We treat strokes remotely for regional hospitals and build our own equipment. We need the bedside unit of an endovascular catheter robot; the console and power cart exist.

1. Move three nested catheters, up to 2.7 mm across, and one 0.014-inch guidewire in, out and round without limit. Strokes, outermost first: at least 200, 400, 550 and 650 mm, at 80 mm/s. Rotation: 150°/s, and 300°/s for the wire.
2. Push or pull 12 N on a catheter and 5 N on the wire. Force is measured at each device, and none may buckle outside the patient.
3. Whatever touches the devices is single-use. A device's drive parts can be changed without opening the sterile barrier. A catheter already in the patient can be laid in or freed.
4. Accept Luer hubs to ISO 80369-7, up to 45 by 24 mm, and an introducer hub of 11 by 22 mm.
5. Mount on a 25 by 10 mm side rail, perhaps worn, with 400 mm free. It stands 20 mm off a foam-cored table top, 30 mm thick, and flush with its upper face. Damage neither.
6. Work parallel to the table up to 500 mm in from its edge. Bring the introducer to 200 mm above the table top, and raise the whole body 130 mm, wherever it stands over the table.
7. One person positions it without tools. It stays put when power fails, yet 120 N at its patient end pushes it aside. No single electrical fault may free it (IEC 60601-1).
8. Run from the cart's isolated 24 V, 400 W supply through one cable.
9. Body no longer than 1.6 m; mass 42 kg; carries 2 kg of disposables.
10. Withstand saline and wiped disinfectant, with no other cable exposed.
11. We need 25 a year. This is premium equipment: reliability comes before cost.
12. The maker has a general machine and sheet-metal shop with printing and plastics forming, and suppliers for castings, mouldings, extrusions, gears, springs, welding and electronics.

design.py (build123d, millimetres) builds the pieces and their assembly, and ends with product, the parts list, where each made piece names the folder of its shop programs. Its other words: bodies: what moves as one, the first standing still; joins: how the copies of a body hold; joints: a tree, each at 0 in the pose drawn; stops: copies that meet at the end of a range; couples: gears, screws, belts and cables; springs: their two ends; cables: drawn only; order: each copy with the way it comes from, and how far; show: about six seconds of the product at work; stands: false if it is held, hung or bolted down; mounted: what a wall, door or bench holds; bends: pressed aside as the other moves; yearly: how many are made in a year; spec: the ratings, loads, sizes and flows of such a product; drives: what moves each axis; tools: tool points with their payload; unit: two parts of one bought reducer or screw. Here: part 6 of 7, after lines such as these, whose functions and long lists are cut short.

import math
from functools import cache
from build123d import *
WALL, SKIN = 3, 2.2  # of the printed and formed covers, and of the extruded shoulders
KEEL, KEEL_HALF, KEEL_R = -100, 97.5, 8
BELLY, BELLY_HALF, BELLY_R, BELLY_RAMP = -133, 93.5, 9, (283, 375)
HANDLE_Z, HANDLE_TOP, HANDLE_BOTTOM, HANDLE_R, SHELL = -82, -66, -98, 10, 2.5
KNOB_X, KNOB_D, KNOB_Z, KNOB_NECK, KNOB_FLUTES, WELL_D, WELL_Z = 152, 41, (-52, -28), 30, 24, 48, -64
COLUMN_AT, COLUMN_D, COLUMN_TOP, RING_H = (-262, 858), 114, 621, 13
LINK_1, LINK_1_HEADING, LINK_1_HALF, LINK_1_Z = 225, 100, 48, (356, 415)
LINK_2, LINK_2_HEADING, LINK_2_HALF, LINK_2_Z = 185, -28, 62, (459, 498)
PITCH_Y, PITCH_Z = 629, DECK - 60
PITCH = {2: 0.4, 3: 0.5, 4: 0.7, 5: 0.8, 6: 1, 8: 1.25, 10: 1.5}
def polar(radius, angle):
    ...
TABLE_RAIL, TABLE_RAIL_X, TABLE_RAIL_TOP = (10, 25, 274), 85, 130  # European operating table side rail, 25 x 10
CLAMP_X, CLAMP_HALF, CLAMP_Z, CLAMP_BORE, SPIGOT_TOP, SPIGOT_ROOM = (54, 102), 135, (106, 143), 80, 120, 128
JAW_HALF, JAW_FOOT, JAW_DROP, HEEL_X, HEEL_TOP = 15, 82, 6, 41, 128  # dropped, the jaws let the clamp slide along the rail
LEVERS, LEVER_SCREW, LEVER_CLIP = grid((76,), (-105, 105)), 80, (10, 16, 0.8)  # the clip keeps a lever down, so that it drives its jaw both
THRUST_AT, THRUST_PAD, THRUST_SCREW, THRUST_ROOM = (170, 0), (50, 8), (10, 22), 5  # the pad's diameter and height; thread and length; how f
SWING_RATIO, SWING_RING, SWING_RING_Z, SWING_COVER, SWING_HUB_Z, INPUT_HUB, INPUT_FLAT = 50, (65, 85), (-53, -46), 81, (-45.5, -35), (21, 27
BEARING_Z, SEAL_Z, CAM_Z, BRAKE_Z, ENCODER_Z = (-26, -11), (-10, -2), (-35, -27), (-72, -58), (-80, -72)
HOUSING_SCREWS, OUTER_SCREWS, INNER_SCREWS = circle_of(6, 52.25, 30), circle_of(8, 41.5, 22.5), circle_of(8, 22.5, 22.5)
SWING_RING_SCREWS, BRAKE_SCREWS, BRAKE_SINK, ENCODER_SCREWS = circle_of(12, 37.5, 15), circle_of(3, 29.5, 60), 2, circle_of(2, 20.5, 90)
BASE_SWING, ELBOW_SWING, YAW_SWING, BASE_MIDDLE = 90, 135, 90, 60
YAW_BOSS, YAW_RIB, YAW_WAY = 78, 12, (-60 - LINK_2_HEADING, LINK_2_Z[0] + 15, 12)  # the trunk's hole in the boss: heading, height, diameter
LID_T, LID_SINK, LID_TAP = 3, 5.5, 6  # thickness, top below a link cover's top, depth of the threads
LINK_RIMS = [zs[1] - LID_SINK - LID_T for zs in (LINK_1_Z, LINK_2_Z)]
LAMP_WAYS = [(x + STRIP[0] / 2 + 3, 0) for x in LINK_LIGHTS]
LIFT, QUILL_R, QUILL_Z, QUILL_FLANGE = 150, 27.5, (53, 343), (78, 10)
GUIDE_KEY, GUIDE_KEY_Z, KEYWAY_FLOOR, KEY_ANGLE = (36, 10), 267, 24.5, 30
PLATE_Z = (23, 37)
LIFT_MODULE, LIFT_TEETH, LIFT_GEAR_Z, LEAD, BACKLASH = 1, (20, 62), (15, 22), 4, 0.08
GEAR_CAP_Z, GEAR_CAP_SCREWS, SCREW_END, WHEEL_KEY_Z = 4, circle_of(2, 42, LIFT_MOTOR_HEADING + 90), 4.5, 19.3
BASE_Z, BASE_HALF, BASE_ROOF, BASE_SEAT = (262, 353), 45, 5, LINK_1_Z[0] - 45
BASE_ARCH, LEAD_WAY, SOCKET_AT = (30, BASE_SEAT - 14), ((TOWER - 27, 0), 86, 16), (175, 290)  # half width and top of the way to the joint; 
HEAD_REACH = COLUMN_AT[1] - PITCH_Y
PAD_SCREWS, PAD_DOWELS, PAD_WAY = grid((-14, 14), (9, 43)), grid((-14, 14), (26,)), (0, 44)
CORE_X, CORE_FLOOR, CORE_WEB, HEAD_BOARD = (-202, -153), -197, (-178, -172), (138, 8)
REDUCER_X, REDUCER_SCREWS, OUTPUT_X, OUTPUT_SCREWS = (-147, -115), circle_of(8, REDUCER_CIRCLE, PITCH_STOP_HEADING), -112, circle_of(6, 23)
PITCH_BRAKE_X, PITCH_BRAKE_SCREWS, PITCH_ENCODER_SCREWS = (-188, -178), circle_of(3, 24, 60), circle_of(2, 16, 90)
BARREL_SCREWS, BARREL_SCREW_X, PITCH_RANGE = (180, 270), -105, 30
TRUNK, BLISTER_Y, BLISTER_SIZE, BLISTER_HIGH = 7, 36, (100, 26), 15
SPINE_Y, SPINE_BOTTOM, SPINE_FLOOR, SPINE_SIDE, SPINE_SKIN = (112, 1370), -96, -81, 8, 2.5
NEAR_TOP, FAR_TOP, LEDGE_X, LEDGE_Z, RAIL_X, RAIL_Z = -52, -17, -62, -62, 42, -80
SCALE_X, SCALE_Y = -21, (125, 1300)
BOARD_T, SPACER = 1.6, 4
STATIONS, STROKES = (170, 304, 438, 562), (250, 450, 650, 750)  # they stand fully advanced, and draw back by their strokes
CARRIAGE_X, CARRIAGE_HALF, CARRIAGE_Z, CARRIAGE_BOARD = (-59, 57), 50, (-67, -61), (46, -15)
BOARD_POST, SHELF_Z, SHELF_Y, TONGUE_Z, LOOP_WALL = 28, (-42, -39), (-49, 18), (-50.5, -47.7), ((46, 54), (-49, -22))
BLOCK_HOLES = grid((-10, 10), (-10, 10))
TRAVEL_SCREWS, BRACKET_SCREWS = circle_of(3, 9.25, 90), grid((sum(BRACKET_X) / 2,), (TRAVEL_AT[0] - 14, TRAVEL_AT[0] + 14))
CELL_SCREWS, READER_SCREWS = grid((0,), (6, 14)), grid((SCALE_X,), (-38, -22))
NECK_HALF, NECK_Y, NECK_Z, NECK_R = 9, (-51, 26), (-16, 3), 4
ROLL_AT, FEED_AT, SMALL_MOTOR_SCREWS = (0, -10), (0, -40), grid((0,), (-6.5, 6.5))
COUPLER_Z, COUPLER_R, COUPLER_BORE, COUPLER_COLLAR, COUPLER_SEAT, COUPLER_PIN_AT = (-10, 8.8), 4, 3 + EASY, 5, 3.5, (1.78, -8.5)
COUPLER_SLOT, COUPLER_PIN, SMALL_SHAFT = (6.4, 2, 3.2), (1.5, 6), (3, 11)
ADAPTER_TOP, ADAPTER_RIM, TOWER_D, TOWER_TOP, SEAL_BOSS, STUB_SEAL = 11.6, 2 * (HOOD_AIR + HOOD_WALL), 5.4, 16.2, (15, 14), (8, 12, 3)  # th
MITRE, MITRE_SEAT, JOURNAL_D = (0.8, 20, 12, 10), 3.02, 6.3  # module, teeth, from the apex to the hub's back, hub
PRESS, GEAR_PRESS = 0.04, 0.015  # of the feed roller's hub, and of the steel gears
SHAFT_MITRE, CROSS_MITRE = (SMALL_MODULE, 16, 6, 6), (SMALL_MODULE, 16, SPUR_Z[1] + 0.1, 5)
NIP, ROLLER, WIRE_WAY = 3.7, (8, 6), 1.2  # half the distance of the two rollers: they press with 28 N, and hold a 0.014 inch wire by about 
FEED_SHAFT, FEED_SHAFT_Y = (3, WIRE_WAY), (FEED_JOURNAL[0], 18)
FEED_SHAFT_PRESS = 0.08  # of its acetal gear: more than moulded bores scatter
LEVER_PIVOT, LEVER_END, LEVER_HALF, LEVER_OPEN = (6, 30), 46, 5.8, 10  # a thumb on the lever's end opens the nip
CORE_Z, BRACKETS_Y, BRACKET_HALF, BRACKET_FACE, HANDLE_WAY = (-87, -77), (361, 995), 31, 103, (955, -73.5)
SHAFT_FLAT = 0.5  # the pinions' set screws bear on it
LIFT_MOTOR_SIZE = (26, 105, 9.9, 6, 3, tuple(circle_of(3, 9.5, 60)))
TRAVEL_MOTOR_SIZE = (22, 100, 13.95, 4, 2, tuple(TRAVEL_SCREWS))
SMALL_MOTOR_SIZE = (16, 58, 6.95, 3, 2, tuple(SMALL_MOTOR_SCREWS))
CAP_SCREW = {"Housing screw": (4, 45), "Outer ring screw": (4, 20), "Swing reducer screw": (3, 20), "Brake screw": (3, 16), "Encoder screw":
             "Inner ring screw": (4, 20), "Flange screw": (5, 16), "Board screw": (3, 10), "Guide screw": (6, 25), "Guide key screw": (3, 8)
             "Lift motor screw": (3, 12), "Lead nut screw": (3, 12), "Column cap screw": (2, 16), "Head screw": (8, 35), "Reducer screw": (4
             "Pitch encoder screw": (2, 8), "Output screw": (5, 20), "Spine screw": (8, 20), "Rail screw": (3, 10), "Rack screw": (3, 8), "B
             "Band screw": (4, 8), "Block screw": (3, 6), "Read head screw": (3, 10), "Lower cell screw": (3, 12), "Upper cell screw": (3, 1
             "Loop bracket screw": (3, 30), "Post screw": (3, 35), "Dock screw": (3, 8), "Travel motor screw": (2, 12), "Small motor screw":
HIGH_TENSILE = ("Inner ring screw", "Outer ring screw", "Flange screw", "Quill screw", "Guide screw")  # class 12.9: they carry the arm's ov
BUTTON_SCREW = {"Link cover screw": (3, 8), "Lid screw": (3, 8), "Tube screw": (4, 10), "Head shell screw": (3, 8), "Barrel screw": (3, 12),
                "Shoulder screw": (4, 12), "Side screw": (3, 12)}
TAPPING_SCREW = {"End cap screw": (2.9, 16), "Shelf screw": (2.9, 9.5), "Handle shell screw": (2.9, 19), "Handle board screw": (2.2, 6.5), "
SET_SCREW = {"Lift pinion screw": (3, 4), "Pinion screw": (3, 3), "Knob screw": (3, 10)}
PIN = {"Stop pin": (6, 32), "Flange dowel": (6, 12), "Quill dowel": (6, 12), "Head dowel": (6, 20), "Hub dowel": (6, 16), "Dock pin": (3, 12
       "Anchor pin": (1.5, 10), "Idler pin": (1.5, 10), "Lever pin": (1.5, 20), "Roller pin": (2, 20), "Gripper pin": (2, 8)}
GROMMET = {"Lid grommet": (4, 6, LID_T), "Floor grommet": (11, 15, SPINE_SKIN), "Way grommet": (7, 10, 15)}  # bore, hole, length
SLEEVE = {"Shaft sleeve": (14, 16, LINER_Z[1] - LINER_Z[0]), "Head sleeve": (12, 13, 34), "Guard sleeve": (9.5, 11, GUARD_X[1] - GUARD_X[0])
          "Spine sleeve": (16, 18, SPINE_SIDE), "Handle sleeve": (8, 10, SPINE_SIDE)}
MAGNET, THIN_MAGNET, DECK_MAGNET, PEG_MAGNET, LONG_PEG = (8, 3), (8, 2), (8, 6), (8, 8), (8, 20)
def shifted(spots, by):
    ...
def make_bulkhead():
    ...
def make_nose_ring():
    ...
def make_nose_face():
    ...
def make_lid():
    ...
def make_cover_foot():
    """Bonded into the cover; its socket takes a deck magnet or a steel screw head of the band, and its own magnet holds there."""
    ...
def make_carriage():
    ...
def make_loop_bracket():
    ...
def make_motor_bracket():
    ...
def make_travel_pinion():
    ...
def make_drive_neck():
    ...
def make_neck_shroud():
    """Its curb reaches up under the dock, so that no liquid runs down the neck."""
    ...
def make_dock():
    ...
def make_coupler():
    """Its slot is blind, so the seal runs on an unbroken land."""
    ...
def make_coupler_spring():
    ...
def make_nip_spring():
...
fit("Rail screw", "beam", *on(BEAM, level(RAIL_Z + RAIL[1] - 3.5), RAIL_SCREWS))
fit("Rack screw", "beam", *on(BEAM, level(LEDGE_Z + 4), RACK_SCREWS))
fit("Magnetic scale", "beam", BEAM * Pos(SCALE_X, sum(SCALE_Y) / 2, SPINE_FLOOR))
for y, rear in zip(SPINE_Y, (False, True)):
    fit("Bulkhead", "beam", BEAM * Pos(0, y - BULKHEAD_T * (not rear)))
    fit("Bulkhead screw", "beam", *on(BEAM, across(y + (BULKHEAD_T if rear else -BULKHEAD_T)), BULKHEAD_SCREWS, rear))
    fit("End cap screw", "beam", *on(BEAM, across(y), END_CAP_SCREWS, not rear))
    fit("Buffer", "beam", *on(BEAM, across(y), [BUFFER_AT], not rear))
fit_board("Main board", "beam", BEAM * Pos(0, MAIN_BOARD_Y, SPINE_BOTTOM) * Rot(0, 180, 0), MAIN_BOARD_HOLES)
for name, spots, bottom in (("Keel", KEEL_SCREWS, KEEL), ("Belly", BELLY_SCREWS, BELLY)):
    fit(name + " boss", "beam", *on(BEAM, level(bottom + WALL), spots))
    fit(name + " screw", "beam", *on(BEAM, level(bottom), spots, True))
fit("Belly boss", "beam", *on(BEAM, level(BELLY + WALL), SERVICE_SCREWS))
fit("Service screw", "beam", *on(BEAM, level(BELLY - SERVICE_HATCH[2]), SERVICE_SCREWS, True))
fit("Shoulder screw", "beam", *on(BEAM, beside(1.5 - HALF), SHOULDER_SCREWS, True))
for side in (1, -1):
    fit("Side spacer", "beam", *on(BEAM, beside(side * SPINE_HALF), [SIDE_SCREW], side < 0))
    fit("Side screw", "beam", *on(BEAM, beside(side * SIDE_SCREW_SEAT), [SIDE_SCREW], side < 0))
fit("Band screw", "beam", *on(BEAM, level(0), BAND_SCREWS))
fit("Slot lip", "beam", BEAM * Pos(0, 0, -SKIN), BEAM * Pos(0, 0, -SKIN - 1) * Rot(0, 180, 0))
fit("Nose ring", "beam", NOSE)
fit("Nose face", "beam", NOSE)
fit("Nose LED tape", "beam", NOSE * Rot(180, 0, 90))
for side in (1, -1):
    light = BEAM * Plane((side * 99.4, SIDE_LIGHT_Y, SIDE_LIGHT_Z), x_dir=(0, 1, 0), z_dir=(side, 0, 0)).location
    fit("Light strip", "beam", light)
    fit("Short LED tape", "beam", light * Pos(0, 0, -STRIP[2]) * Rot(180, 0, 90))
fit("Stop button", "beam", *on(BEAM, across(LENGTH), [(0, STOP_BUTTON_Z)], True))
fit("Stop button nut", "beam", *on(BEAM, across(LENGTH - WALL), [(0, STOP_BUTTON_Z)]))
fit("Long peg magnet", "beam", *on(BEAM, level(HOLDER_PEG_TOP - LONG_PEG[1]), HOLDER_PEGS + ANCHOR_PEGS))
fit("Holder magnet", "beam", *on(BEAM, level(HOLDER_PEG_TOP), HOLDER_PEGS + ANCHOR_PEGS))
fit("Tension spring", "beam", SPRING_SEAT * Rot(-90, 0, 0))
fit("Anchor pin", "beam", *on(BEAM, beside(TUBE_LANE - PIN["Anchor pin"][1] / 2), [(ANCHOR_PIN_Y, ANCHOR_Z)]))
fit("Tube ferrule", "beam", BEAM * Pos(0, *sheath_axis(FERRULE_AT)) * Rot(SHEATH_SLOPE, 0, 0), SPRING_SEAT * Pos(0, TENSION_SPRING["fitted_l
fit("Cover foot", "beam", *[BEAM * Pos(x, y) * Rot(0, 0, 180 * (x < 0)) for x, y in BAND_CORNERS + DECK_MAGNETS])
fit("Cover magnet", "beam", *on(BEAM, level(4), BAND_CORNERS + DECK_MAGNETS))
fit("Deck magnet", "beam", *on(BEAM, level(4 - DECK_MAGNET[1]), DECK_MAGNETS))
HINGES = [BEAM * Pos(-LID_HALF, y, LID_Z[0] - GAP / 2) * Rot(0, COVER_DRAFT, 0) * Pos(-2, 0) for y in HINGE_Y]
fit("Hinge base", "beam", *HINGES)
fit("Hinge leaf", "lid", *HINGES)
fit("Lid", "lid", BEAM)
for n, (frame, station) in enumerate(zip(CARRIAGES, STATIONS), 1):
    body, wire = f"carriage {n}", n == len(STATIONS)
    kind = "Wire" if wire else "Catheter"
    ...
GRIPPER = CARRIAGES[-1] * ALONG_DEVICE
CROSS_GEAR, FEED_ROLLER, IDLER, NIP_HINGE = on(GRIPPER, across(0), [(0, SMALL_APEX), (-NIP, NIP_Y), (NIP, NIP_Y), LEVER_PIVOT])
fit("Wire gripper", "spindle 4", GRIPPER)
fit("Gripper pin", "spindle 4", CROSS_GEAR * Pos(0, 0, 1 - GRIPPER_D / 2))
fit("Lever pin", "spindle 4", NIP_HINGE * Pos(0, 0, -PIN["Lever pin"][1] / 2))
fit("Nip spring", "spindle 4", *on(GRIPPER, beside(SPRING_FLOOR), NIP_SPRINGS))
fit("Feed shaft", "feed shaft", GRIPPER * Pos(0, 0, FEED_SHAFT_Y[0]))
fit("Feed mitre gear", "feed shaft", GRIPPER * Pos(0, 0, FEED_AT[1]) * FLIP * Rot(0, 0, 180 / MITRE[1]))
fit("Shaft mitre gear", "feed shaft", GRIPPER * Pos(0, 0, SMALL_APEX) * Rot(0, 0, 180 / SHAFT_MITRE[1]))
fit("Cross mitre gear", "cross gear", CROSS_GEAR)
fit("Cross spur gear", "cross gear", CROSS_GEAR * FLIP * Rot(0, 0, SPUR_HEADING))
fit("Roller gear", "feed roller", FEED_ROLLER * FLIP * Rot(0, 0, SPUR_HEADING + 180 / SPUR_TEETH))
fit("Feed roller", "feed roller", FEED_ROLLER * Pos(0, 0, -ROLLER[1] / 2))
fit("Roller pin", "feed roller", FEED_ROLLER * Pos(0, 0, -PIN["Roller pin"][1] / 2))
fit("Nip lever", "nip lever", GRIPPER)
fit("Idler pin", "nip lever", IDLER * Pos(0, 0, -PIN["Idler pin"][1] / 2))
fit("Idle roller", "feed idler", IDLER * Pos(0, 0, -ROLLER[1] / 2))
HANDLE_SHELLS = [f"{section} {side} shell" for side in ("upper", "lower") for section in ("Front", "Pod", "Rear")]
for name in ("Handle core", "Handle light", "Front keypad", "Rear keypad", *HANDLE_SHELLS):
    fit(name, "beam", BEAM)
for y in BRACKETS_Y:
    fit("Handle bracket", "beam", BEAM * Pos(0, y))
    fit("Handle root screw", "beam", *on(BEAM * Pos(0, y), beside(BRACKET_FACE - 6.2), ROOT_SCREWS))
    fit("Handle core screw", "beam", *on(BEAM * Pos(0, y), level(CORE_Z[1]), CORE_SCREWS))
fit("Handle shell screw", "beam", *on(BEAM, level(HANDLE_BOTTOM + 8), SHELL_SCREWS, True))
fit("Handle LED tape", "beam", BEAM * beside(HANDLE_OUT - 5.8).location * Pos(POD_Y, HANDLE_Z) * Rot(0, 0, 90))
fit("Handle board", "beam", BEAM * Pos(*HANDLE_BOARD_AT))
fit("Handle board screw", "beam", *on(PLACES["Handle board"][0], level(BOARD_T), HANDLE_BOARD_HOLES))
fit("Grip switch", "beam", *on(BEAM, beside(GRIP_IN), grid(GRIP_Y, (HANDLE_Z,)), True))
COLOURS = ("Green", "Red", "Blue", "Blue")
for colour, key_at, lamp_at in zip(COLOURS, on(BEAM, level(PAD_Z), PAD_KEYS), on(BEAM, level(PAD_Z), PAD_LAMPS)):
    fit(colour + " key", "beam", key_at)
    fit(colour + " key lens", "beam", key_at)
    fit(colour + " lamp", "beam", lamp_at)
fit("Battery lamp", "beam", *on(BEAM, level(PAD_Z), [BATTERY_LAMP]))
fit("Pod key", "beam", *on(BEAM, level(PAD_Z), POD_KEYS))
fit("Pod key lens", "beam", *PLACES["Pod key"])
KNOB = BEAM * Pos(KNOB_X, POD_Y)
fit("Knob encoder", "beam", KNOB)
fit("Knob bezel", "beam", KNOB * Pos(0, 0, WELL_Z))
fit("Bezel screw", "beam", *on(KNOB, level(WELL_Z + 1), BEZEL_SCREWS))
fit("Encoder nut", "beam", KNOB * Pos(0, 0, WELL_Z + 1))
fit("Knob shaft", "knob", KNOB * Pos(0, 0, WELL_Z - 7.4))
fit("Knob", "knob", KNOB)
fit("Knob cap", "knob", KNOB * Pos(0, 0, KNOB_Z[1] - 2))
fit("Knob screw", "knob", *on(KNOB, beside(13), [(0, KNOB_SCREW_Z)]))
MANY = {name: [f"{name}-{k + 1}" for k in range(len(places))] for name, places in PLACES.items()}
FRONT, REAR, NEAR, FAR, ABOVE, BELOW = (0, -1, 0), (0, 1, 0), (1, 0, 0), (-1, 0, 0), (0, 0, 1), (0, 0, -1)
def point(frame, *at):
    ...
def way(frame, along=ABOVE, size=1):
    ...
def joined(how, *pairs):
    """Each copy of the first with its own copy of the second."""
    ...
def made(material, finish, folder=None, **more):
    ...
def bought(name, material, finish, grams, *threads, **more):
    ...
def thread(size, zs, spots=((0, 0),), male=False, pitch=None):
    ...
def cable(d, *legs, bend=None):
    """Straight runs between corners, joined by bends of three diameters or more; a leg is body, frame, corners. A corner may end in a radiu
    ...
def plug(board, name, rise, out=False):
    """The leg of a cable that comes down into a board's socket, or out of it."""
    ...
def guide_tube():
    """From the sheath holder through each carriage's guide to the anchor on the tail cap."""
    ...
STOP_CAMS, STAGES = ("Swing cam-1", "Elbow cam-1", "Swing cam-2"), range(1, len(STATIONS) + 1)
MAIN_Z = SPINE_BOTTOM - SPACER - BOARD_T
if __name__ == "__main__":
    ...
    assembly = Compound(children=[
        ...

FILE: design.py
        *[at * make_cap_screw(*CAP_SCREW["Rack screw"]) for at in PLACES["Rack screw"]],  # Rack screw
        *[at * make_bar(10, SCALE_Y[1] - SCALE_Y[0], 1.5) for at in PLACES["Magnetic scale"]],  # Magnetic scale
        *[at * make_bulkhead() for at in PLACES["Bulkhead"]],  # Bulkhead
        *[at * make_cap_screw(*CAP_SCREW["Bulkhead screw"]) for at in PLACES["Bulkhead screw"]],  # Bulkhead screw
        *[at * make_tapping_screw(*TAPPING_SCREW["End cap screw"]) for at in PLACES["End cap screw"]],  # End cap screw
        *[at * make_buffer() for at in PLACES["Buffer"]],  # Buffer
        *[at * make_main_board() for at in PLACES["Main board"]],  # Main board
        *[at * make_ring(4.3, 15, SPINE_BOTTOM - KEEL - WALL) for at in PLACES["Keel boss"]],  # Keel boss
        *[at * make_button_screw(*BUTTON_SCREW["Keel screw"]) for at in PLACES["Keel screw"]],  # Keel screw
        *[at * make_ring(4.3, 15, SPINE_BOTTOM - BELLY - WALL) for at in PLACES["Belly boss"]],  # Belly boss
        *[at * make_button_screw(*BUTTON_SCREW["Belly screw"]) for at in PLACES["Belly screw"]],  # Belly screw
        *[at * make_button_screw(*BUTTON_SCREW["Service screw"]) for at in PLACES["Service screw"]],  # Service screw
        *[at * make_button_screw(*BUTTON_SCREW["Shoulder screw"]) for at in PLACES["Shoulder screw"]],  # Shoulder screw
        *[at * make_ring(3.2, 6, SPACER) for at in PLACES["Side spacer"]],  # Side spacer
        *[at * make_button_screw(*BUTTON_SCREW["Side screw"]) for at in PLACES["Side screw"]],  # Side screw
        *[at * make_cap_screw(*CAP_SCREW["Band screw"]) for at in PLACES["Band screw"]],  # Band screw
        *[at * make_slot_lip() for at in PLACES["Slot lip"]],  # Slot lip
        *[at * make_nose_ring() for at in PLACES["Nose ring"]],  # Nose ring
        *[at * make_nose_face() for at in PLACES["Nose face"]],  # Nose face
        *[at * make_bar(8, 140, 2) for at in PLACES["Nose LED tape"]],  # Nose LED tape
        *[at * make_stop_button() for at in PLACES["Stop button"]],  # Stop button
        *[at * make_thin_nut(16, 21) for at in PLACES["Stop button nut"]],  # Stop button nut
        *[at * make_ring(0, *PEG_MAGNET) for at in PLACES["Peg magnet"]],  # Peg magnet
        *[at * make_ring(0, *MAGNET) for at in PLACES["Holder magnet"]],  # Holder magnet
        *[at * make_cover_foot() for at in PLACES["Cover foot"]],  # Cover foot
        *[at * make_ring(0, *MAGNET) for at in PLACES["Cover magnet"]],  # Cover magnet
        *[at * make_ring(0, *DECK_MAGNET) for at in PLACES["Deck magnet"]],  # Deck magnet
        *[at * make_hinge_leaf(-1) for at in PLACES["Hinge base"]],  # Hinge base
        *[at * make_hinge_leaf(1) for at in PLACES["Hinge leaf"]],  # Hinge leaf
        *[at * make_lid() for at in PLACES["Lid"]],  # Lid
        *[at * make_carriage() for at in PLACES["Carriage"]],  # Carriage
        *[at * make_motor_bracket() for at in PLACES["Motor bracket"]],  # Motor bracket
        *[at * make_loop_bracket() for at in PLACES["Loop bracket"]],  # Loop bracket
        *[at * make_cap_screw(*CAP_SCREW["Loop bracket screw"]) for at in PLACES["Loop bracket screw"]],  # Loop bracket screw
        *[at * make_ring(3.2, 6, BOARD_POST) for at in PLACES["Board post"]],  # Board post
        *[at * make_cap_screw(*CAP_SCREW["Post screw"]) for at in PLACES["Post screw"]],  # Post screw
        *[at * make_tapping_screw(*TAPPING_SCREW["Shelf screw"]) for at in PLACES["Shelf screw"]],  # Shelf screw
        *[at * make_load_cell() for at in PLACES["Load cell"]],  # Load cell
        *[at * make_read_head() for at in PLACES["Read head"]],  # Read head
        *[at * make_drive_neck() for at in PLACES["Drive neck"]],  # Drive neck
        *[at * make_neck_shroud() for at in PLACES["Neck shroud"]],  # Neck shroud
        *[at * make_cap_screw(*CAP_SCREW["Shroud screw"]) for at in PLACES["Shroud screw"]],  # Shroud screw
        *[at * make_catheter_tube_guide() for at in PLACES["Catheter tube guide"]],  # Catheter tube guide
        *[at * make_wire_tube_guide() for at in PLACES["Wire tube guide"]],  # Wire tube guide
        *[at * make_ring(0, *MAGNET) for at in PLACES["Guide magnet"]],  # Guide magnet
        *[at * make_dock() for at in PLACES["Dock"]],  # Dock
        *[at * make_splayer() for at in PLACES["Splayer"]],  # Splayer
        *[at * make_catheter_adapter() for at in PLACES["Catheter adapter"]],  # Catheter adapter
        *[at * make_wire_adapter() for at in PLACES["Wire adapter"]],  # Wire adapter
        *[at * make_ring(0, *MAGNET) for at in PLACES["Adapter magnet"]],  # Adapter magnet
        *[at * make_lip_seal(*STUB_SEAL) for at in PLACES["Stub seal"]],  # Stub seal
        *[at * make_catheter_cassette() for at in PLACES["Catheter cassette"]],  # Catheter cassette
        *[at * make_catheter_cassette_lid() for at in PLACES["Catheter cassette lid"]],  # Catheter cassette lid
        *[at * make_guide_block() for at in PLACES["Guide block"]],  # Guide block
        *[at * make_cap_screw(*CAP_SCREW["Block screw"]) for at in PLACES["Block screw"]],  # Block screw
        *[at * make_cap_screw(*CAP_SCREW["Read head screw"]) for at in PLACES["Read head screw"]],  # Read head screw
        *[at * make_cap_screw(*CAP_SCREW["Lower cell screw"]) for at in PLACES["Lower cell screw"]],  # Lower cell screw
        *[at * make_cap_screw(*CAP_SCREW["Upper cell screw"]) for at in PLACES["Upper cell screw"]],  # Upper cell screw
        *[at * make_cap_screw(*CAP_SCREW["Bracket screw"]) for at in PLACES["Bracket screw"]],  # Bracket screw
        *[at * make_cap_screw(*CAP_SCREW["Dock screw"]) for at in PLACES["Dock screw"]],  # Dock screw
        *[at * make_pin(*PIN["Dock pin"]) for at in PLACES["Dock pin"]],  # Dock pin
        *[at * make_ring(0, *MAGNET) for at in PLACES["Dock magnet"]],  # Dock magnet
        *[at * make_ring(0, *THIN_MAGNET) for at in PLACES["Cassette magnet"]],  # Cassette magnet
        *[at * make_gearmotor(*TRAVEL_MOTOR_SIZE) for at in PLACES["Travel motor"]],  # Travel motor
        *[at * make_cap_screw(*CAP_SCREW["Travel motor screw"]) for at in PLACES["Travel motor screw"]],  # Travel motor screw
        *[at * make_motor_shaft(4, 20, SHAFT_FLAT) for at in PLACES["Travel motor shaft"]],  # Travel motor shaft
        *[at * make_travel_pinion() for at in PLACES["Travel pinion"]],  # Travel pinion
        *[at * make_set_screw(*SET_SCREW["Pinion screw"]) for at in PLACES["Pinion screw"]],  # Pinion screw
        *[at * make_gearmotor(*SMALL_MOTOR_SIZE) for at in PLACES["Small motor"]],  # Small motor
        *[at * make_motor_shaft(*SMALL_SHAFT, SHAFT_FLAT) for at in PLACES["Small motor shaft"]],  # Small motor shaft
        *[at * make_cap_screw(*CAP_SCREW["Small motor screw"]) for at in PLACES["Small motor screw"]],  # Small motor screw
        *[at * make_coupler() for at in PLACES["Coupler"]],  # Coupler
        *[at * make_ring(0.9, *COUPLER_PIN) for at in PLACES["Coupler pin"]],  # Coupler pin
        *[at * make_coupler_spring() for at in PLACES["Coupler spring"]],  # Coupler spring
        *[at * make_lip_seal(2 * COUPLER_R, 12, 3) for at in PLACES["Coupler seal"]],  # Coupler seal
        *[at * make_roll_stub() for at in PLACES["Roll stub"]],  # Roll stub
        *[at * make_mitre_gear(*MITRE, 6) for at in PLACES["Drive mitre gear"]],  # Drive mitre gear
        *[at * make_mitre_gear(*MITRE, 6) for at in PLACES["Spindle mitre gear"]],  # Spindle mitre gear
        *[at * make_hub_spindle() for at in PLACES["Hub spindle"]],  # Hub spindle
        *[at * make_valve() for at in PLACES["Haemostatic valve"]],  # Haemostatic valve

        *[at * make_luer_collar() for at in PLACES["Luer collar"]],  # Luer collar
        *[at * make_spindle_seal() for at in PLACES["Spindle seal"]],  # Spindle seal
        *[at * make_wire_cassette() for at in PLACES["Wire cassette"]],  # Wire cassette
        *[at * make_wire_cassette_lid() for at in PLACES["Wire cassette lid"]],  # Wire cassette lid
        *[at * make_feed_shaft() for at in PLACES["Feed shaft"]],  # Feed shaft
        *[at * make_mitre_gear(*MITRE, FEED_SHAFT[0] - FEED_SHAFT_PRESS) for at in PLACES["Feed mitre gear"]],  # Feed mitre gear
        *[at * make_mitre_gear(*SHAFT_MITRE, FEED_SHAFT[0] - GEAR_PRESS) for at in PLACES["Shaft mitre gear"]],  # Shaft mitre gear
        *[at * make_mitre_gear(*CROSS_MITRE, 2.05) for at in PLACES["Cross mitre gear"]],  # Cross mitre gear
        *[at * make_spur_gear(CROSS_MITRE[3] - GEAR_PRESS) for at in PLACES["Cross spur gear"]],  # Cross spur gear
        *[at * make_spur_gear(PIN["Roller pin"][0] - GEAR_PRESS) for at in PLACES["Roller gear"]],  # Roller gear
        *[at * make_wire_spindle() for at in PLACES["Wire spindle"]],  # Wire spindle
        *[at * make_wire_gripper() for at in PLACES["Wire gripper"]],  # Wire gripper
        *[at * make_nip_lever() for at in PLACES["Nip lever"]],  # Nip lever
        *[at * make_nip_spring() for at in PLACES["Nip spring"]],  # Nip spring
        *[at * make_pin(*PIN["Lever pin"]) for at in PLACES["Lever pin"]],  # Lever pin
        *[at * make_pin(*PIN["Roller pin"]) for at in PLACES["Roller pin"]],  # Roller pin
        *[at * make_ring(PIN["Roller pin"][0] - PRESS, *ROLLER) for at in PLACES["Feed roller"]],  # Feed roller
        *[at * make_pin(*PIN["Idler pin"]) for at in PLACES["Idler pin"]],  # Idler pin
        *[at * make_pin(*PIN["Gripper pin"]) for at in PLACES["Gripper pin"]],  # Gripper pin
        *[at * make_ring(1.55, *ROLLER) for at in PLACES["Idle roller"]],  # Idle roller
        *[at * make_handle_core() for at in PLACES["Handle core"]],  # Handle core
        *[at * make_handle_light() for at in PLACES["Handle light"]],  # Handle light
        *[at * make_front_keypad() for at in PLACES["Front keypad"]],  # Front keypad
        *[at * make_rear_keypad() for at in PLACES["Rear keypad"]],  # Rear keypad
        *[at * make_front_upper_shell() for at in PLACES["Front upper shell"]],  # Front upper shell
        *[at * make_pod_upper_shell() for at in PLACES["Pod upper shell"]],  # Pod upper shell
        *[at * make_rear_upper_shell() for at in PLACES["Rear upper shell"]],  # Rear upper shell
        *[at * make_front_lower_shell() for at in PLACES["Front lower shell"]],  # Front lower shell
        *[at * make_pod_lower_shell() for at in PLACES["Pod lower shell"]],  # Pod lower shell
        *[at * make_rear_lower_shell() for at in PLACES["Rear lower shell"]],  # Rear lower shell
        *[at * make_handle_bracket() for at in PLACES["Handle bracket"]],  # Handle bracket
        *[at * make_cap_screw(*CAP_SCREW["Handle root screw"]) for at in PLACES["Handle root screw"]],  # Handle root screw
        *[at * make_cap_screw(*CAP_SCREW["Handle core screw"]) for at in PLACES["Handle core screw"]],  # Handle core screw
        *[at * make_tapping_screw(*TAPPING_SCREW["Handle shell screw"]) for at in PLACES["Handle shell screw"]],  # Handle shell screw
        *[at * make_bar(8, 440, 1.5) for at in PLACES["Handle LED tape"]],  # Handle LED tape
        *[at * make_handle_board() for at in PLACES["Handle board"]],  # Handle board
        *[at * make_tapping_screw(*TAPPING_SCREW["Handle board screw"]) for at in PLACES["Handle board screw"]],  # Handle board screw
        *[at * make_tapping_screw(*TAPPING_SCREW["Bezel screw"]) for at in PLACES["Bezel screw"]],  # Bezel screw
        *[at * make_grip_switch() for at in PLACES["Grip switch"]],  # Grip switch
        *[at * make_key() for at in PLACES["Green key"]],  # Green key
        *[at * make_key_lens() for at in PLACES["Green key lens"]],  # Green key lens
        *[at * make_lamp() for at in PLACES["Green lamp"]],  # Green lamp
        *[at * make_key() for at in PLACES["Red key"]],  # Red key
        *[at * make_key_lens() for at in PLACES["Red key lens"]],  # Red key lens
        *[at * make_lamp() for at in PLACES["Red lamp"]],  # Red lamp
        *[at * make_key() for at in PLACES["Blue key"]],  # Blue key
        *[at * make_key_lens() for at in PLACES["Blue key lens"]],  # Blue key lens
        *[at * make_lamp() for at in PLACES["Blue lamp"]],  # Blue lamp
        *[at * make_battery_lamp() for at in PLACES["Battery lamp"]],  # Battery lamp
        *[at * make_key() for at in PLACES["Pod key"]],  # Pod key
        *[at * make_key_lens() for at in PLACES["Pod key lens"]],  # Pod key lens
        *[at * make_knob_encoder() for at in PLACES["Knob encoder"]],  # Knob encoder
        *[at * make_knob_bezel() for at in PLACES["Knob bezel"]],  # Knob bezel
        *[at * make_thin_nut(10, 16) for at in PLACES["Encoder nut"]],  # Encoder nut
        *[at * make_pin(6, 30) for at in PLACES["Knob shaft"]],  # Knob shaft
        *[at * make_knob() for at in PLACES["Knob"]],  # Knob
        *[at * make_knob_cap() for at in PLACES["Knob cap"]],  # Knob cap
        *[at * make_set_screw(*SET_SCREW["Knob screw"]) for at in PLACES["Knob screw"]],  # Knob screw
    ])

AL, STAINLESS, PALE, BLACK, RED = "aluminium 6061-T6", "stainless steel 303", "#d2d4d3 paint", "#161616 plastic", "#ff5a52 plastic"
KEY_COLOURS = {"Green": "#35d23c plastic", "Red": "#e5302a plastic", "Blue": "#2b35e0 plastic", "Pod": "#161616 plastic"}
KEYS = {colour: "sealed key 24 V 20 mA" if colour == "Pod" else f"lit key, {colour.lower()}, 24 V 20 mA" for colour in KEY_COLOURS}
CROSSED_ROLLER, SWING_BRAKE = "crossed roller bearing 35 x 95 x 15 with mounting holes", "spring-applied brake 66 x 14, 24 V 8 W, 1.6 N m"
SWING_REDUCER = "flat hollow strain wave reducer size 25, 50:1, 127 N m at most"
RING_ENCODER, REDUCER = "absolute magnetic ring encoder 5 V, 17 bit", "strain wave reducer size 25, 100:1, with output bearing and seal"
PITCH_MOTOR, PITCH_BRAKE, PITCH_ENCODER = "frameless brushless motor 60 x 12, 24 V 2 A, 0.6 N m", "spring-applied brake 24 V 7 W, 1.2 N m", "multi-turn absolute magnetic ring encoder 5 V, 16 bit"
LIFT_GEARMOTOR, LIFT_SCREW = "brushless gear motor 26 mm, 24 V 60 W, 14:1, with multi-turn absolute encoder and brake", "lead screw Tr16x4 with flange nut"
TRAVEL_GEARMOTOR, SMALL_GEARMOTOR = "brushless gear motor 22 mm, 24 V 30 W, 16:1, with absolute encoder and brake", "brushless gear motor 16 mm, 24 V 5 W, 29:1, with absolute encoder"
GUIDE, HINGE, KNOB_ENCODER = "miniature ball guide 12 mm, rail 1200 with long blocks", "torque hinge 30 x 13, 0.15 N m", "optical rotary encoder 5 V, 24 detents"
PIECES = {
    **{name: made(AL, "aluminium") for name in ("Clamp body", "Upper fork", "Lower fork", "Lift guide", "Lift plate", "Upper link", "Head core", "Motor cap", "Pitch hub", "Bulkhead", "Carriage", "Motor bracket", "Drive neck", "Dock", "Handle bracket", "Handle core")},
    **{name: made(AL, PALE) for name in ("Base bracket", "Joint housing", "Lower link", "Lift tube", "Lift skirt", "Column", "Column cap", "Knob cap")},
    **{name: made(STAINLESS, "stainless steel") for name in ("Joint shaft", "Rotor shaft", "Rack", "Travel pinion", "Coupler", "Roll stub", "Lift wheel", "Lift pinion")},
    **{name: made("stainless steel 304", "stainless steel") for name in ("Clamp jaw", "Knob bezel", "Feed shaft", "Coupler spring", "Nip spring", "Tension spring", "Splayer")},
    **{name: made("aluminium 5052-H32", "aluminium") for name in ("Lower link lid", "Upper link lid", "Head lid")},
    **{name: made("alloy steel 42CrMo4", "blackened steel") for name in ("Swing cam", "Elbow cam")},
    **{name: made("PA12", PALE) for name in ("Lower link cover", "Upper link cover", "Gear cap", "Upper head shell", "Lower head shell", "Barrel", "Nose cap", "Tail cap", *HANDLE_SHELLS)},
    **{name: made("PA12", "white plastic") for name in ("Cover foot", "Neck shroud", "Loop bracket")},
    **{name: made("resin", "clear") for name in ("Catheter cassette", "Catheter cassette lid", "Wire cassette", "Wire cassette lid", "Wire gripper", "Nip lever", "Catheter tube guide", "Wire tube guide", "Sheath holder",
                                                  "Catheter adapter", "Wire adapter", "Tube anchor", "Tube ferrule")},
    **{name: made("stainless steel 316", "stainless steel") for name in ("Hub spindle", "Wire spindle")},
    **{name: made("acrylic", RED) for name in ("Light strip", "Light ring", "Nose ring", "Handle light")},
    **{name: made("acrylic", BLACK) for name in ("Front keypad", "Rear keypad")},
    **{name: made("PC", BLACK) for name in ("Cover", "Lid")},
    **{name: made("FR4", "green plastic") for name in ("Drive board", "Main board", "Handle board")},
    **{name: made("aluminium 5052-H32", PALE) for name in ("Service hatch", "Bracket lid")},
    "Spine": made("aluminium 6063-T6", "aluminium"), "Band": made("aluminium 6063-T6", "#3c3f47 paint"), "Far shoulder": made("aluminium 6063-T6", PALE),
    "Lower shell": made("ABS", "#d2d4d3 plastic"), "Nose face": made("acrylic", "#d2d4d3 plastic"), "Quill": made("aluminium 7075-T6", "aluminium"),
    "Drape": made("silicone", "clear"), "Guide key": made("phosphor bronze", "bronze"), "Knob": made(AL, "#161616 paint"),
    **{name: {"bought": f"{standard}{d}x{length}" + " 12.9" * (name in HIGH_TENSILE)} for standard, sizes in (("ISO4762 M", CAP_SCREW), ("ISO7380 M", BUTTON_SCREW), ("TAPPING ", TAPPING_SCREW), ("ISO4026 M", SET_SCREW), ("ISO2338 ", PIN))
       for name, (d, length) in sizes.items()},
    **{name: {"bought": "MAGNET 8x3"} for name in ("Cover magnet", "Dock magnet", "Adapter magnet", "Guide magnet", "Holder magnet")}, "Cassette magnet": {"bought": "MAGNET 8x2"},
    "Deck magnet": {"bought": "MAGNET 8x6"}, "Peg magnet": {"bought": "MAGNET 8x8"}, "Long peg magnet": {"bought": "MAGNET 8x20"},
    **{f"Rotor bearing {ring} ring": {"bought": "BEARING 6803"} for ring in ("outer", "inner")},
    **{f"Screw bearing {ring} ring": bought("angular contact ball bearing 71900, 10 x 22 x 6, 25 degrees", "bearing steel 100Cr6", "steel", grams) for ring, grams in (("outer", 7), ("inner", 3))},
    "Stop pin": bought("hardened dowel pin ISO 8734 6 x 32", "bearing steel 100Cr6", "steel", 7),
    "Wheel nut": {"bought": "ISO7040 M8"}, "Jaw nut": {"bought": "ISO7040 M10"}, "Encoder nut": {"bought": "ISO4035 M10x0.75"},
    "Table rail": bought("operating table side rail 25 x 10", "stainless steel 304", "stainless steel", 541, prop=True),
    "Table top": bought("operating table top, 30 thick, foam-cored", "PA6-GF30", "black plastic", 90, prop=True),
    "Thrust screw": bought("thrust screw M10 x 22 with swivel pad 50", "PA6-GF30", "black plastic", 30, thread(10, (THRUST_PAD[1] + THRUST_SCREW[1], THRUST_PAD[1]), male=True)),
    "Clamp lever": bought("adjustable clamping lever M10 x 80", "zinc", "black paint", 125, thread(10, (0, -LEVER_SCREW), male=True)),
    "Coupler pin": bought("spring pin ISO 8752 1.5 x 6", "stainless spring steel 301", "stainless steel", 0.05),
    "Lever clip": bought("push-on retaining clip for M10", "stainless spring steel 301", "stainless steel", 0.7),
    "Supply socket": bought("keyed panel socket, 12 poles, 24 V 16 A", "brass C360", "chrome", 35, thread(16, (0, -20), male=True, pitch=1.5)),
    "Bearing outer ring": bought(CROSSED_ROLLER, "bearing steel 100Cr6", "steel", 420),
    "Bearing inner ring": bought(CROSSED_ROLLER, "bearing steel 100Cr6", "steel", 200, thread(4, BEARING_Z[::-1], INNER_SCREWS)),
    "Swing reducer case": bought(SWING_REDUCER, "steel C45", "steel", 220, thread(3, (BRAKE_Z[1], SWING_RING_Z[0]), BRAKE_SCREWS)),
    "Swing reducer output": bought(SWING_REDUCER, "steel C45", "steel", 90), "Swing wave generator": bought(SWING_REDUCER, "steel C45", "steel", 130),
    "Swing brake": bought(SWING_BRAKE, "steel C45", "blackened steel", 230, thread(3, (BRAKE_Z[0], BRAKE_Z[0] + 5), ENCODER_SCREWS)),
    "Swing brake rotor": bought(SWING_BRAKE, "steel C45", "steel", 40),
    "Swing encoder": bought(RING_ENCODER, AL, "black paint", 20), "Encoder ring": bought(RING_ENCODER, "stainless steel 420", "steel", 28),
    "Joint seal": bought("lip seal 75 x 95 x 8", "rubber NBR", "black rubber", 20), **{name: bought("lip seal 8 x 12 x 3", "rubber FKM", "black rubber", 0.3) for name in ("Coupler seal", "Stub seal")},
    "Brake key": bought("parallel key DIN 6885 B 8 x 7 x 18", "steel C45", "steel", 8), "Wheel key": bought("parallel key DIN 6885 A 3 x 3 x 7", "steel C45", "steel", 0.5),
    **{name: bought(f"nylon cable {name.split()[1]} {bore} x {d} x {long}", "PA6", "black plastic", round(math.pi / 4 * (d * d - bore * bore) * (long + 2) * 0.0011, 1)) for name, (bore, d, long) in {**GROMMET, **SLEEVE}.items()},
    "Loop clip": bought("self-adhesive flat cable clip 16 wide", "PA6", "black plastic", 1.7),
    **{name: bought("nylon spacer 3.2 x 6 x 4", "PA6", "white plastic", 0.1) for name in ("Board spacer", "Side spacer")},
    "Board post": bought("nylon spacer 3.2 x 6 x 28", "PA6", "white plastic", 0.6),
    "Keel boss": bought("ABS washer 4.3 x 15 x 1", "ABS", "white plastic", 0.2), "Belly boss": bought("ABS spacer 4.3 x 15 x 34", "ABS", "white plastic", 5.8),
    **{name: bought(f"red LED tape 24 V {watts} W, self-adhesive", "PET", "white plastic", grams) for name, watts, grams in (("Short LED tape", 0.3, 1), ("Nose LED tape", 0.7, 3), ("Handle LED tape", 2, 7), ("LED ring", 1, 4))},
    "Guide bush": bought("wrapped steel bush with PTFE lining for greased running, 55 x 60 x 20", "steel DC01", "steel", 68),
    "Lift motor": bought(LIFT_GEARMOTOR, "stainless steel 304", "steel", 290, thread(3, (0, -5), LIFT_MOTOR_SIZE[5])), "Lift motor shaft": bought(LIFT_GEARMOTOR, "stainless steel 420", "steel", 8),
    "Lead screw": bought(LIFT_SCREW, "steel C45", "steel", 300, thread(8, (SCREW_END, LIFT_GEAR_Z[0] + 0.5), male=True)), "Lead nut": bought(LIFT_SCREW, "phosphor bronze", "bronze", 115),
    "Pitch stator": bought(PITCH_MOTOR, "copper", "copper", 165), "Pitch rotor": bought(PITCH_MOTOR, "steel C45", "steel", 40),
    "Reducer case": bought(REDUCER, "steel C45", "steel", 800), "Reducer output": bought(REDUCER, "steel C45", "steel", 300, thread(5, (OUTPUT_X, OUTPUT_X - 11), OUTPUT_SCREWS)),
    "Wave generator": bought(REDUCER, "steel C45", "steel", 140), "Pitch stop": bought("hardened steel spacer 4.3 x 9 x 10", "steel C45", "blackened steel", 3.9),
    "Pitch brake": bought(PITCH_BRAKE, "steel C45", "blackened steel", 120, thread(2, (PITCH_BRAKE_X[0], PITCH_BRAKE_X[0] + 4.5), PITCH_ENCODER_SCREWS)), "Pitch brake rotor": bought(PITCH_BRAKE, "steel C45", "steel", 25),
    "Pitch encoder": bought(PITCH_ENCODER, AL, "black paint", 8), "Pitch encoder ring": bought(PITCH_ENCODER, "stainless steel 420", "steel", 8),
    "Guide rail": bought(GUIDE, "stainless steel 420", "steel", 780), "Guide block": bought(GUIDE, "stainless steel 420", "steel", 54, thread(3, (13, 9), BLOCK_HOLES)),
    "Magnetic scale": bought("absolute magnetic scale, 10 wide, self-adhesive", "stainless steel 430", "black rubber", 70),
    "Read head": bought("absolute magnetic read head 5 V", "zinc", "black paint", 14, thread(3, (CARRIAGE_Z[0], CARRIAGE_Z[0] - 6), READER_SCREWS)),
    "Load cell": bought("bending-beam load cell 50 N, 5 V", AL, "aluminium", 18, thread(3, (NECK_Z[0], NECK_Z[0] - 7.5), CELL_SCREWS), thread(3, (CARRIAGE_Z[1], CARRIAGE_Z[1] + 7.5), CELL_SCREWS)),
    "Buffer": bought("rubber buffer 12 x 8 with M4 stud", "rubber NR", "black rubber", 3, thread(4, (0, -6), male=True)),
    "Slot lip": bought("silicone strip 23 x 1", "silicone", "black rubber", 32, flexible=True),
    **{f"{side} drape lip": bought("silicone strip 26 x 0.5", "silicone", "clear", 18, flexible=True) for side in ("Near", "Far")},
    "Stop button": bought("emergency stop button 16 mm, two channels, 24 V 2 A", "PC", "#d01818 plastic", 25, thread(16, (0, -12), male=True, pitch=1)),
    "Stop button nut": bought("panel nut M16 x 1", "PA6", "black plastic", 2, thread(16, (0, 8), pitch=1)),
    "Hinge base": bought(HINGE, "stainless steel 304", "black paint", 4), "Hinge leaf": bought(HINGE, "stainless steel 304", "black paint", 3),
    "Travel motor": bought(TRAVEL_GEARMOTOR, "stainless steel 304", "steel", 190, thread(2, (0, -5), TRAVEL_SCREWS)), "Travel motor shaft": bought(TRAVEL_GEARMOTOR, "stainless steel 420", "steel", 3),

    "Small motor": bought(SMALL_GEARMOTOR, "stainless steel 304", "steel", 58, thread(2, (0, -5), SMALL_MOTOR_SCREWS)), "Small motor shaft": bought(SMALL_GEARMOTOR, "stainless steel 420", "steel", 1),
    **{name: bought("moulded mitre gear, module 0.8, 20 teeth", "acetal (POM)", "white plastic", 1.6) for name in ("Drive mitre gear", "Spindle mitre gear", "Feed mitre gear")},
    **{name: bought("hardened stainless mitre gear, module 0.5, 16 teeth", "stainless steel 420", "stainless steel", 0.7) for name in ("Shaft mitre gear", "Cross mitre gear")},
    **{name: bought("hardened stainless spur gear, module 0.5, 18 teeth", "stainless steel 420", "stainless steel", 0.8) for name in ("Cross spur gear", "Roller gear")},
    "Haemostatic valve": bought("self-sealing haemostatic Y-valve 9 F", "PC", "clear", 4), "Luer collar": bought("Luer lock collar ISO 80369-7", "PC", "clear", 0.4),
    "Spindle seal": {"bought": "ORING 4.5x1", "material": "silicone"},
    "Feed roller": bought("pinch roller 2 x 8 x 6, polyurethane 80 Shore A on a brass hub", "polyurethane rubber", "white plastic", 0.5),
    "Idle roller": bought("pinch roller 1.5 x 8 x 6, polyurethane 80 Shore A on ball bearings", "polyurethane rubber", "white plastic", 0.6),
    "Grip switch": bought("pressure switch strip with two separate contacts, 24 V 50 mA", "PC", "#1c1c1c plastic", 9),
    **{f"{colour} key": bought(KEYS[colour], "PC", "#d2d4d3 plastic" if colour == "Pod" else BLACK, 2) for colour in KEY_COLOURS},
    **{f"{colour} key lens": bought(KEYS[colour], "PC", finish, 0.1) for colour, finish in KEY_COLOURS.items()},
    **{f"{colour} lamp": bought(f"LED indicator 5 mm, {colour.lower()}, 24 V 10 mA", "PC", KEY_COLOURS[colour], 0.5) for colour in COLOURS},
    "Battery lamp": bought("LED bar, red, 24 V 20 mA", "PC", KEY_COLOURS["Red"], 1.2),
    "Knob encoder": bought(KNOB_ENCODER, "zinc", "steel", 9, thread(10, (WELL_Z - SHELL, WELL_Z + 6.5), male=True, pitch=0.75)), "Knob shaft": bought(KNOB_ENCODER, STAINLESS, "steel", 6),
}
for name, piece in PIECES.items():
    if "folder" in piece:
        piece["folder"] = name.lower().replace(" ", "_")

JOINS = [
    # Lip seals and the lead screw's journal are drawn at their nominal size, without the interference that their makers give them
    *joined("press", ("Stop pin", "Joint housing"), ("Joint seal", "Joint housing"), ("Flange dowel", "Joint shaft"), ("Quill dowel", "Quill"), ("Guide bush", "Lift guide"),
            ("Screw bearing outer ring", "Lift plate"), ("Screw bearing inner ring", "Lead screw"), ("Head dowel", "Column"), ("Hub dowel", "Pitch hub"), ("Rotor bearing outer ring", ["Head core", "Motor cap"]), ("Rotor bearing inner ring", "Rotor shaft"),
            ("Dock pin", "Dock"), ("Coupler seal", ["Dock", "Dock-4"]), ("Drive mitre gear", "Roll stub"), ("Spindle mitre gear", ["Hub spindle", "Wire spindle"]), ("Coupler pin", "Coupler"),
            (["Feed mitre gear", "Shaft mitre gear"], "Feed shaft"), ("Cross spur gear", "Cross mitre gear"), (["Roller gear", "Feed roller"], "Roller pin")),
    *joined("glue", ("Light strip", ["Lower link cover", "Upper link cover", "Nose cap", "Nose cap"]), ("Short LED tape", ["Lower link lid", "Upper link lid", *MANY["Light strip"][2:]]), ("Light ring", "Column"), ("LED ring", "Column cap"),
            ("Encoder ring", "Joint shaft"), ("Swing reducer output", "Joint shaft"), ("Brake key", "Joint shaft"), ("Swing brake rotor", "Swing wave generator"),
            ("Idler pin", "Nip lever"), ("Anchor pin", "Tube anchor"), (["Gripper pin", "Lever pin"], "Wire gripper"), ("Lift skirt", "Base bracket"), ("Guard sleeve", "Guard bush"), ("Guard bush", "Reducer output"), ("Luer collar", "Hub spindle"),
            ("Shaft sleeve", "Joint shaft"), ("Lid grommet", ["Lower link lid", "Upper link lid"]), ("Head sleeve", "Head core"), (["Spine sleeve", "Handle sleeve", "Floor grommet", "Way grommet", "Loop clip"], "Spine"), ("Deck magnet", "Band"),
            ("Pitch stator", "Head core"), (["Pitch rotor", "Wave generator", "Pitch brake rotor", "Pitch encoder ring"], "Rotor shaft"), ("Magnetic scale", "Spine"), (["Keel boss", "Belly boss"], "Lower shell"),
            ("Slot lip", "Band"), (["Nose ring", "Nose face"], "Nose cap"), ("Nose LED tape", "Nose face"), (["Cover foot", "Hinge base"], "Cover"), ("Cover magnet", "Cover foot"), ("Hinge leaf", "Lid"),
            ("Dock magnet", "Dock"), ("Cassette magnet", ["Catheter cassette", "Wire cassette"]), (["Catheter cassette lid", "Wire cassette lid"], ["Catheter cassette", "Wire cassette"]),
            ("Peg magnet", "Neck shroud"), ("Long peg magnet", ["Nose cap", "Tail cap"]), ("Holder magnet", ["Sheath holder", "Tube anchor"]), ("Guide magnet", ["Catheter tube guide", "Wire tube guide"]),
            ("Adapter magnet", ["Catheter adapter", "Wire adapter"]), ("Stub seal", ["Catheter adapter", "Wire adapter", "Wire adapter"]), (["Near drape lip", "Far drape lip"], "Drape"),
            (MANY["Splayer"][:-1], "Catheter tube guide"), (MANY["Splayer"][-1], "Wire tube guide"),
            ("Wire gripper", "Wire spindle"), ("Haemostatic valve", "Catheter cassette"), ("Handle light", "Pod upper shell"), ("Handle LED tape", "Handle core"), ("Front keypad", "Front upper shell"),
            ("Rear keypad", "Rear upper shell"), ("Grip switch", ["Front upper shell", "Rear upper shell"]), ("Knob cap", "Knob"), ("Pod key", "Pod upper shell"),
            (["Green key", "Red key", "Blue key-1", "Green lamp", "Red lamp", "Blue lamp-1"], "Front keypad"), (["Blue key-2", "Blue lamp-2", "Battery lamp"], "Rear keypad")),
    *joined("magnet", ("Adapter magnet", "Dock magnet"), ("Cassette magnet", "Adapter magnet"), ("Cover magnet", MANY["Band screw"][:4] + MANY["Deck magnet"]),
            ("Holder magnet", "Long peg magnet"), ("Guide magnet", "Peg magnet")),
    *joined("clamp", ("Lever clip", "Clamp lever")),
]

ELBOW_RANGE = [-ELBOW_SWING - ELBOW_BEND, ELBOW_SWING - ELBOW_BEND]
BASE_RANGE = [BASE_MIDDLE - LINK_1_HEADING - BASE_SWING, BASE_MIDDLE - LINK_1_HEADING + BASE_SWING]
SWING_AXES = (("base swing", "quill", "lower link", BASE_RANGE), ("elbow", "lower link", "upper link", ELBOW_RANGE), ("yaw", "upper link", "head", [-YAW_SWING, YAW_SWING]))


def hinge(name, on_body, moves, frame, axis=ABOVE, **more):
    return {"name": name, "type": "hinge", "on": on_body, "moves": moves, "at": point(frame), "axis": list(axis), **more}


JOINTS = [
    {**hinge("rail", "table", "base", STAND * Pos(TABLE_RAIL_X, 0, TABLE_RAIL_TOP), REAR), "type": "slide", "range": [0, TABLE_RAIL[2]], "comes_out": True,
     "after": {"clamp lever 1": 180, "clamp lever 2": 180, "thrust screw 1": 360, "thrust screw 2": 360}, "holds_by": ["Clamp jaw-1", "Table rail-1"]},
    {**hinge("lift", "base", "quill", STAND * Pos(0, 0, GUIDE_KEY_Z)), "type": "slide", "range": [0, LIFT]},
    *[hinge(name, on_body, moves, SWINGS[k][1], range=span, holds_by=[MANY["Swing brake"][k], MANY["Swing brake rotor"][k]]) for k, (name, on_body, moves, span) in enumerate(SWING_AXES)],
    *[hinge(rotor, outer, rotor, housing * Pos(0, 0, BRAKE_Z[1])) for rotor, (outer, housing, _, _) in zip(SWING_ROTORS, SWINGS)],
    hinge("pitch", "head", "beam", HEAD_AT * Pos(OUTPUT_X, 0), NEAR, range=[0, PITCH_RANGE]),
    hinge("lift screw", "base", "lift screw", STAND * Pos(0, 0, PLATE_Z[0])), hinge("lift motor", "base", "lift motor", PLACES["Lift motor"][0]),
    hinge("pitch rotor", "head", "pitch rotor", HEAD_AT * Pos(CORE_X[1], 0), NEAR),
    *[{**hinge(f"travel {n}", "beam", f"carriage {n}", CARRIAGES[n - 1] * Pos(0, 0, RAIL_Z), FRONT), "type": "slide", "range": [-STROKES[n - 1], 0], "after": {f"travel {m}": -STROKES[m - 1] for m in STAGES[n:]}} for n in STAGES],
    *[hinge(f"pinion {n}", f"carriage {n}", f"pinion {n}", PLACES["Travel pinion"][n - 1], NEAR) for n in STAGES],
    *[hinge(f"roll {n}", f"carriage {n}", f"spindle {n}", CARRIAGES[n - 1] * ALONG_DEVICE, REAR) for n in STAGES],
    *[hinge(f"roll drive {n}", f"carriage {n}", f"roll drive {n}", CARRIAGES[n - 1] * Pos(*ROLL_AT)) for n in STAGES],
    hinge("feed", "spindle 4", "feed roller", FEED_ROLLER), hinge("cross gear", "spindle 4", "cross gear", CROSS_GEAR), hinge("feed shaft", "spindle 4", "feed shaft", GRIPPER, REAR),
    hinge("feed drive", "carriage 4", "feed drive", CARRIAGES[-1] * Pos(*FEED_AT)),
    hinge("nip", "spindle 4", "nip lever", NIP_HINGE, range=[0, LEVER_OPEN]), hinge("feed idler", "nip lever", "feed idler", IDLER),
    hinge("lid", "beam", "lid", HINGES[1], FRONT, range=[0, 180], holds_by=["Hinge base-2", "Hinge leaf-2"]), hinge("knob", "beam", "knob", KNOB * Pos(0, 0, WELL_Z)),
    *[hinge(f"clamp lever {k}", "base", f"clamp lever {k}", frame, range=[0, 360 * JAW_DROP / PITCH[10]]) for k, frame in enumerate(PLACES["Clamp lever"], 1)],
    *[{**hinge(f"clamp jaw {k}", "base", f"clamp jaw {k}", frame * Pos(0, 0, JAW_FOOT - CLAMP_Z[1]), BELOW), "type": "slide", "range": [0, JAW_DROP]} for k, frame in enumerate(PLACES["Clamp lever"], 1)],
    *[{**hinge(f"thrust screw {k}", "base", f"thrust screw {k}", frame, way(frame)), "type": "screw", "pitch": PITCH[10], "range": [0, 360 * THRUST_ROOM / PITCH[10]]} for k, frame in enumerate(PLACES["Thrust screw"], 1)],
]

# ---- Electrics
# 24 V logic rail: the cart's isolated 400 W supply and battery, fused there with 5 A, by the supply socket and the trunk. Each board makes its own 5 V and 3.3 V from it.
# 24 V motor rail: the same supply, fused there with 10 A, by the trunk. The main board fuses the logic rail again with 2 A, and each flex loop's motor rail with 3 A.
# Stop button: each of its two channels feeds the coil of one of two 16 A relays in series on the main board, which cut the carriages' motor rail. Both channels also run to
#   every drive board, where either one alone stops the bridges, and down the trunk to the cart's contactors, which cut the motor rail; the motors' brakes then fall in.
#   After a reset the cart ramps the motor rail up only when the relays have closed, so they never close onto the boards' capacitors.
# Release: a swing brake opens only when two channels in series agree. A grip's first contact closes to ground, is read by the handle's controller, and by CAN turns on the brake's low-side switch.
#   Its second contact closes to +24 V, and by a core of its own feeds the coil of a relay on the main board; only this feeds the RELEASE core, fused with 2 A, which is the three brakes' high side.
#   A shorted lead, a shorted transistor, a welded contact or a hung controller leaves the other channel open. The main board compares the two at each squeeze, and drops the relay if they differ.
#   Release needs no motor rail, so the arm can be swung away with the stop button pressed. With no power at all the brakes slip at a push of 90 N on the beam's end.
# Trunk: two motor cores, one logic core and three grounds of 0.5 mm2 (6.7 A in the two motor cores is 0.9 W/m); CAN, both stop channels, RELEASE (1 A) and a ground of 0.25 mm2.
# Base bracket's drive board: lift motor (2.5 A at peak) on bridge 3 with its brake and encoder, base brake (0.33 A) and base encoder.
# Lower link's drive board: elbow brake (0.33 A) and elbow encoder, and both links' LED tapes.
# Head's drive board: pitch motor (2.5 A at peak) on bridge 1, pitch and yaw brakes, pitch and yaw encoders, and the LED ring.
# Each carriage's drive board, by its flex loop: travel motor (1.3 A) on bridge 3 with its brake and encoder, roll motor (0.3 A) on bridge 1 with its encoder, read head and load cell;
#   on the last carriage also the feed motor (0.3 A) on bridge 2 with its encoder. The seven drive boards are alike, so each has empty sockets.
# Main board: trunk, four flex loops, stop button, nose lights and the handle's five-core cable. Handle board: knob, keys, lamps, grip switches and the handle's LED tape.
# Each socket that carries CAN has a TVS array beside it; a drive board's loop socket shares that of the header next to it. On each board, sockets with unlike pins differ in series or pin count.
# All encoders are absolute and are read by SSI. The swing brakes are free only while a grip is squeezed, and lift and pitch run only while a key is held.
# Leads are threaded through the joints with their contacts crimped on, and the contacts are then pushed into their keyed housings.
# A flex loop is a polyimide circuit with fifteen tracks in one layer on its neutral axis (0.08% of strain at R21), and a PTFE slip film on both faces. It is bonded to the spine's clip and under its bracket's tongue.
#   Four tracks carry the motor rail, two the logic rail, five ground, and one each CANH, CANL and the two stop channels. Its outline turns aside at each end, into a gold-plated tail that is stiffened to 0.3.
#   The tails are bared on opposite faces, so way 1 meets way 1, and lock in ZIF sockets of 1 A a way on the main board and the drive board. The Micro-Fit headers take only the trunk.
BASE_DRIVE_BOARD, LOWER_BOARD, HEAD_DRIVE_BOARD = MANY["Drive board"][:3]
BASE_RUN, LOWER_RUN, LOWER_FLOOR, UPPER_RUN, HANDLE_RUN = BASE_Z[0] + 4, LINK_1_Z[0] + 36, LINK_1_Z[0] + 11, LINK_RIMS[1] - 4.5, CORE_Z[1] + 2.5
BASE_BOARD_Z, LEAD_RUN, LEAD_LOOP = BASE_Z[1] - BASE_ROOF - SPACER - BOARD_T, (QUILL_Z[1] + BASE_Z[1] - BASE_ROOF) / 2, PLATE_Z[1] + 4.5
TWIN = (-0.55, 0.55)  # the two leads of a key, lamp or grip switch


def lamp_lead(k, core, down):
    """From a link's LED tape through the grommet in its lid."""
    (x, y), top = LAMP_WAYS[k], LINK_RIMS[k] + LID_T + 1.8
    return LINKS[k][0].lower(), LINKS[k][1], (x - 8, y + core, top), (x, y + core, top), (x, y + core, down)


CABLES = [
    guide_tube(),
    # the trunk
    cable(TRUNK, ("quill", BRACKET, (SOCKET_AT[0], 20 - BASE_HALF, SOCKET_AT[1]), (SOCKET_AT[0], 0, SOCKET_AT[1])), plug(BASE_DRIVE_BOARD, "bus out", BASE_BOARD_Z - SOCKET_AT[1])),
    cable(TRUNK, plug(BASE_DRIVE_BOARD, "bus in", BASE_BOARD_Z - BASE_RUN, True), ("quill", BRACKET, (-2, 0, BASE_RUN)), ("lower link", LOWER, (0, 0, LOWER_RUN)), plug(LOWER_BOARD, "bus in", 25.4)),
    cable(TRUNK, plug(LOWER_BOARD, "bus out", 22, True), ("lower link", LOWER, (153, 0, LOWER_RUN - 3.4), (LINK_1 - 38, 0, LOWER_FLOOR), (LINK_1, 0, LOWER_FLOOR)),
          ("upper link", UPPER, (0, 0, UPPER_RUN), (60, 15, UPPER_RUN), (*shifted([polar(-70, YAW_WAY[0])], (LINK_2, 0))[0], YAW_WAY[1] - 1), (LINK_2, 0, YAW_WAY[1] - 1)),
          ("head", HEAD_AT, (COLUMN_AT[0], HEAD_REACH, PAD_WAY[1]), (-168, HEAD_REACH, PAD_WAY[1])), plug(HEAD_DRIVE_BOARD, "bus out", 23.4)),
    cable(TRUNK, plug(HEAD_DRIVE_BOARD, "bus in", 22, True), ("head", HEAD_AT, (-169.4, 71, 0), (-214.5, 71, 0), (-214.5, 0, 0)), ("beam", HEAD_AT, (-109.7, 0, 0), (-101, 0, -4), (-75, 0, -4)),
          ("beam", BEAM, (-75, PITCH_Y, MAIN_Z - 22)), plug("Main board-1", "trunk", 22)),
    # base and elbow: brakes, encoders and lights
    *[cable(2.5, ("quill", BRACKET, (*polar(r, a), LINK_1_Z[0] + z), (*polar(r, a), BASE_RUN + 2), (75, polar(r, a)[1], BASE_RUN + 2)), plug(BASE_DRIVE_BOARD, name, 40))
      for r, a, z, name in ((29, -25, BRAKE_Z[0], "brake 2"), (21, 25, ENCODER_Z[0], "sensor 1"))],
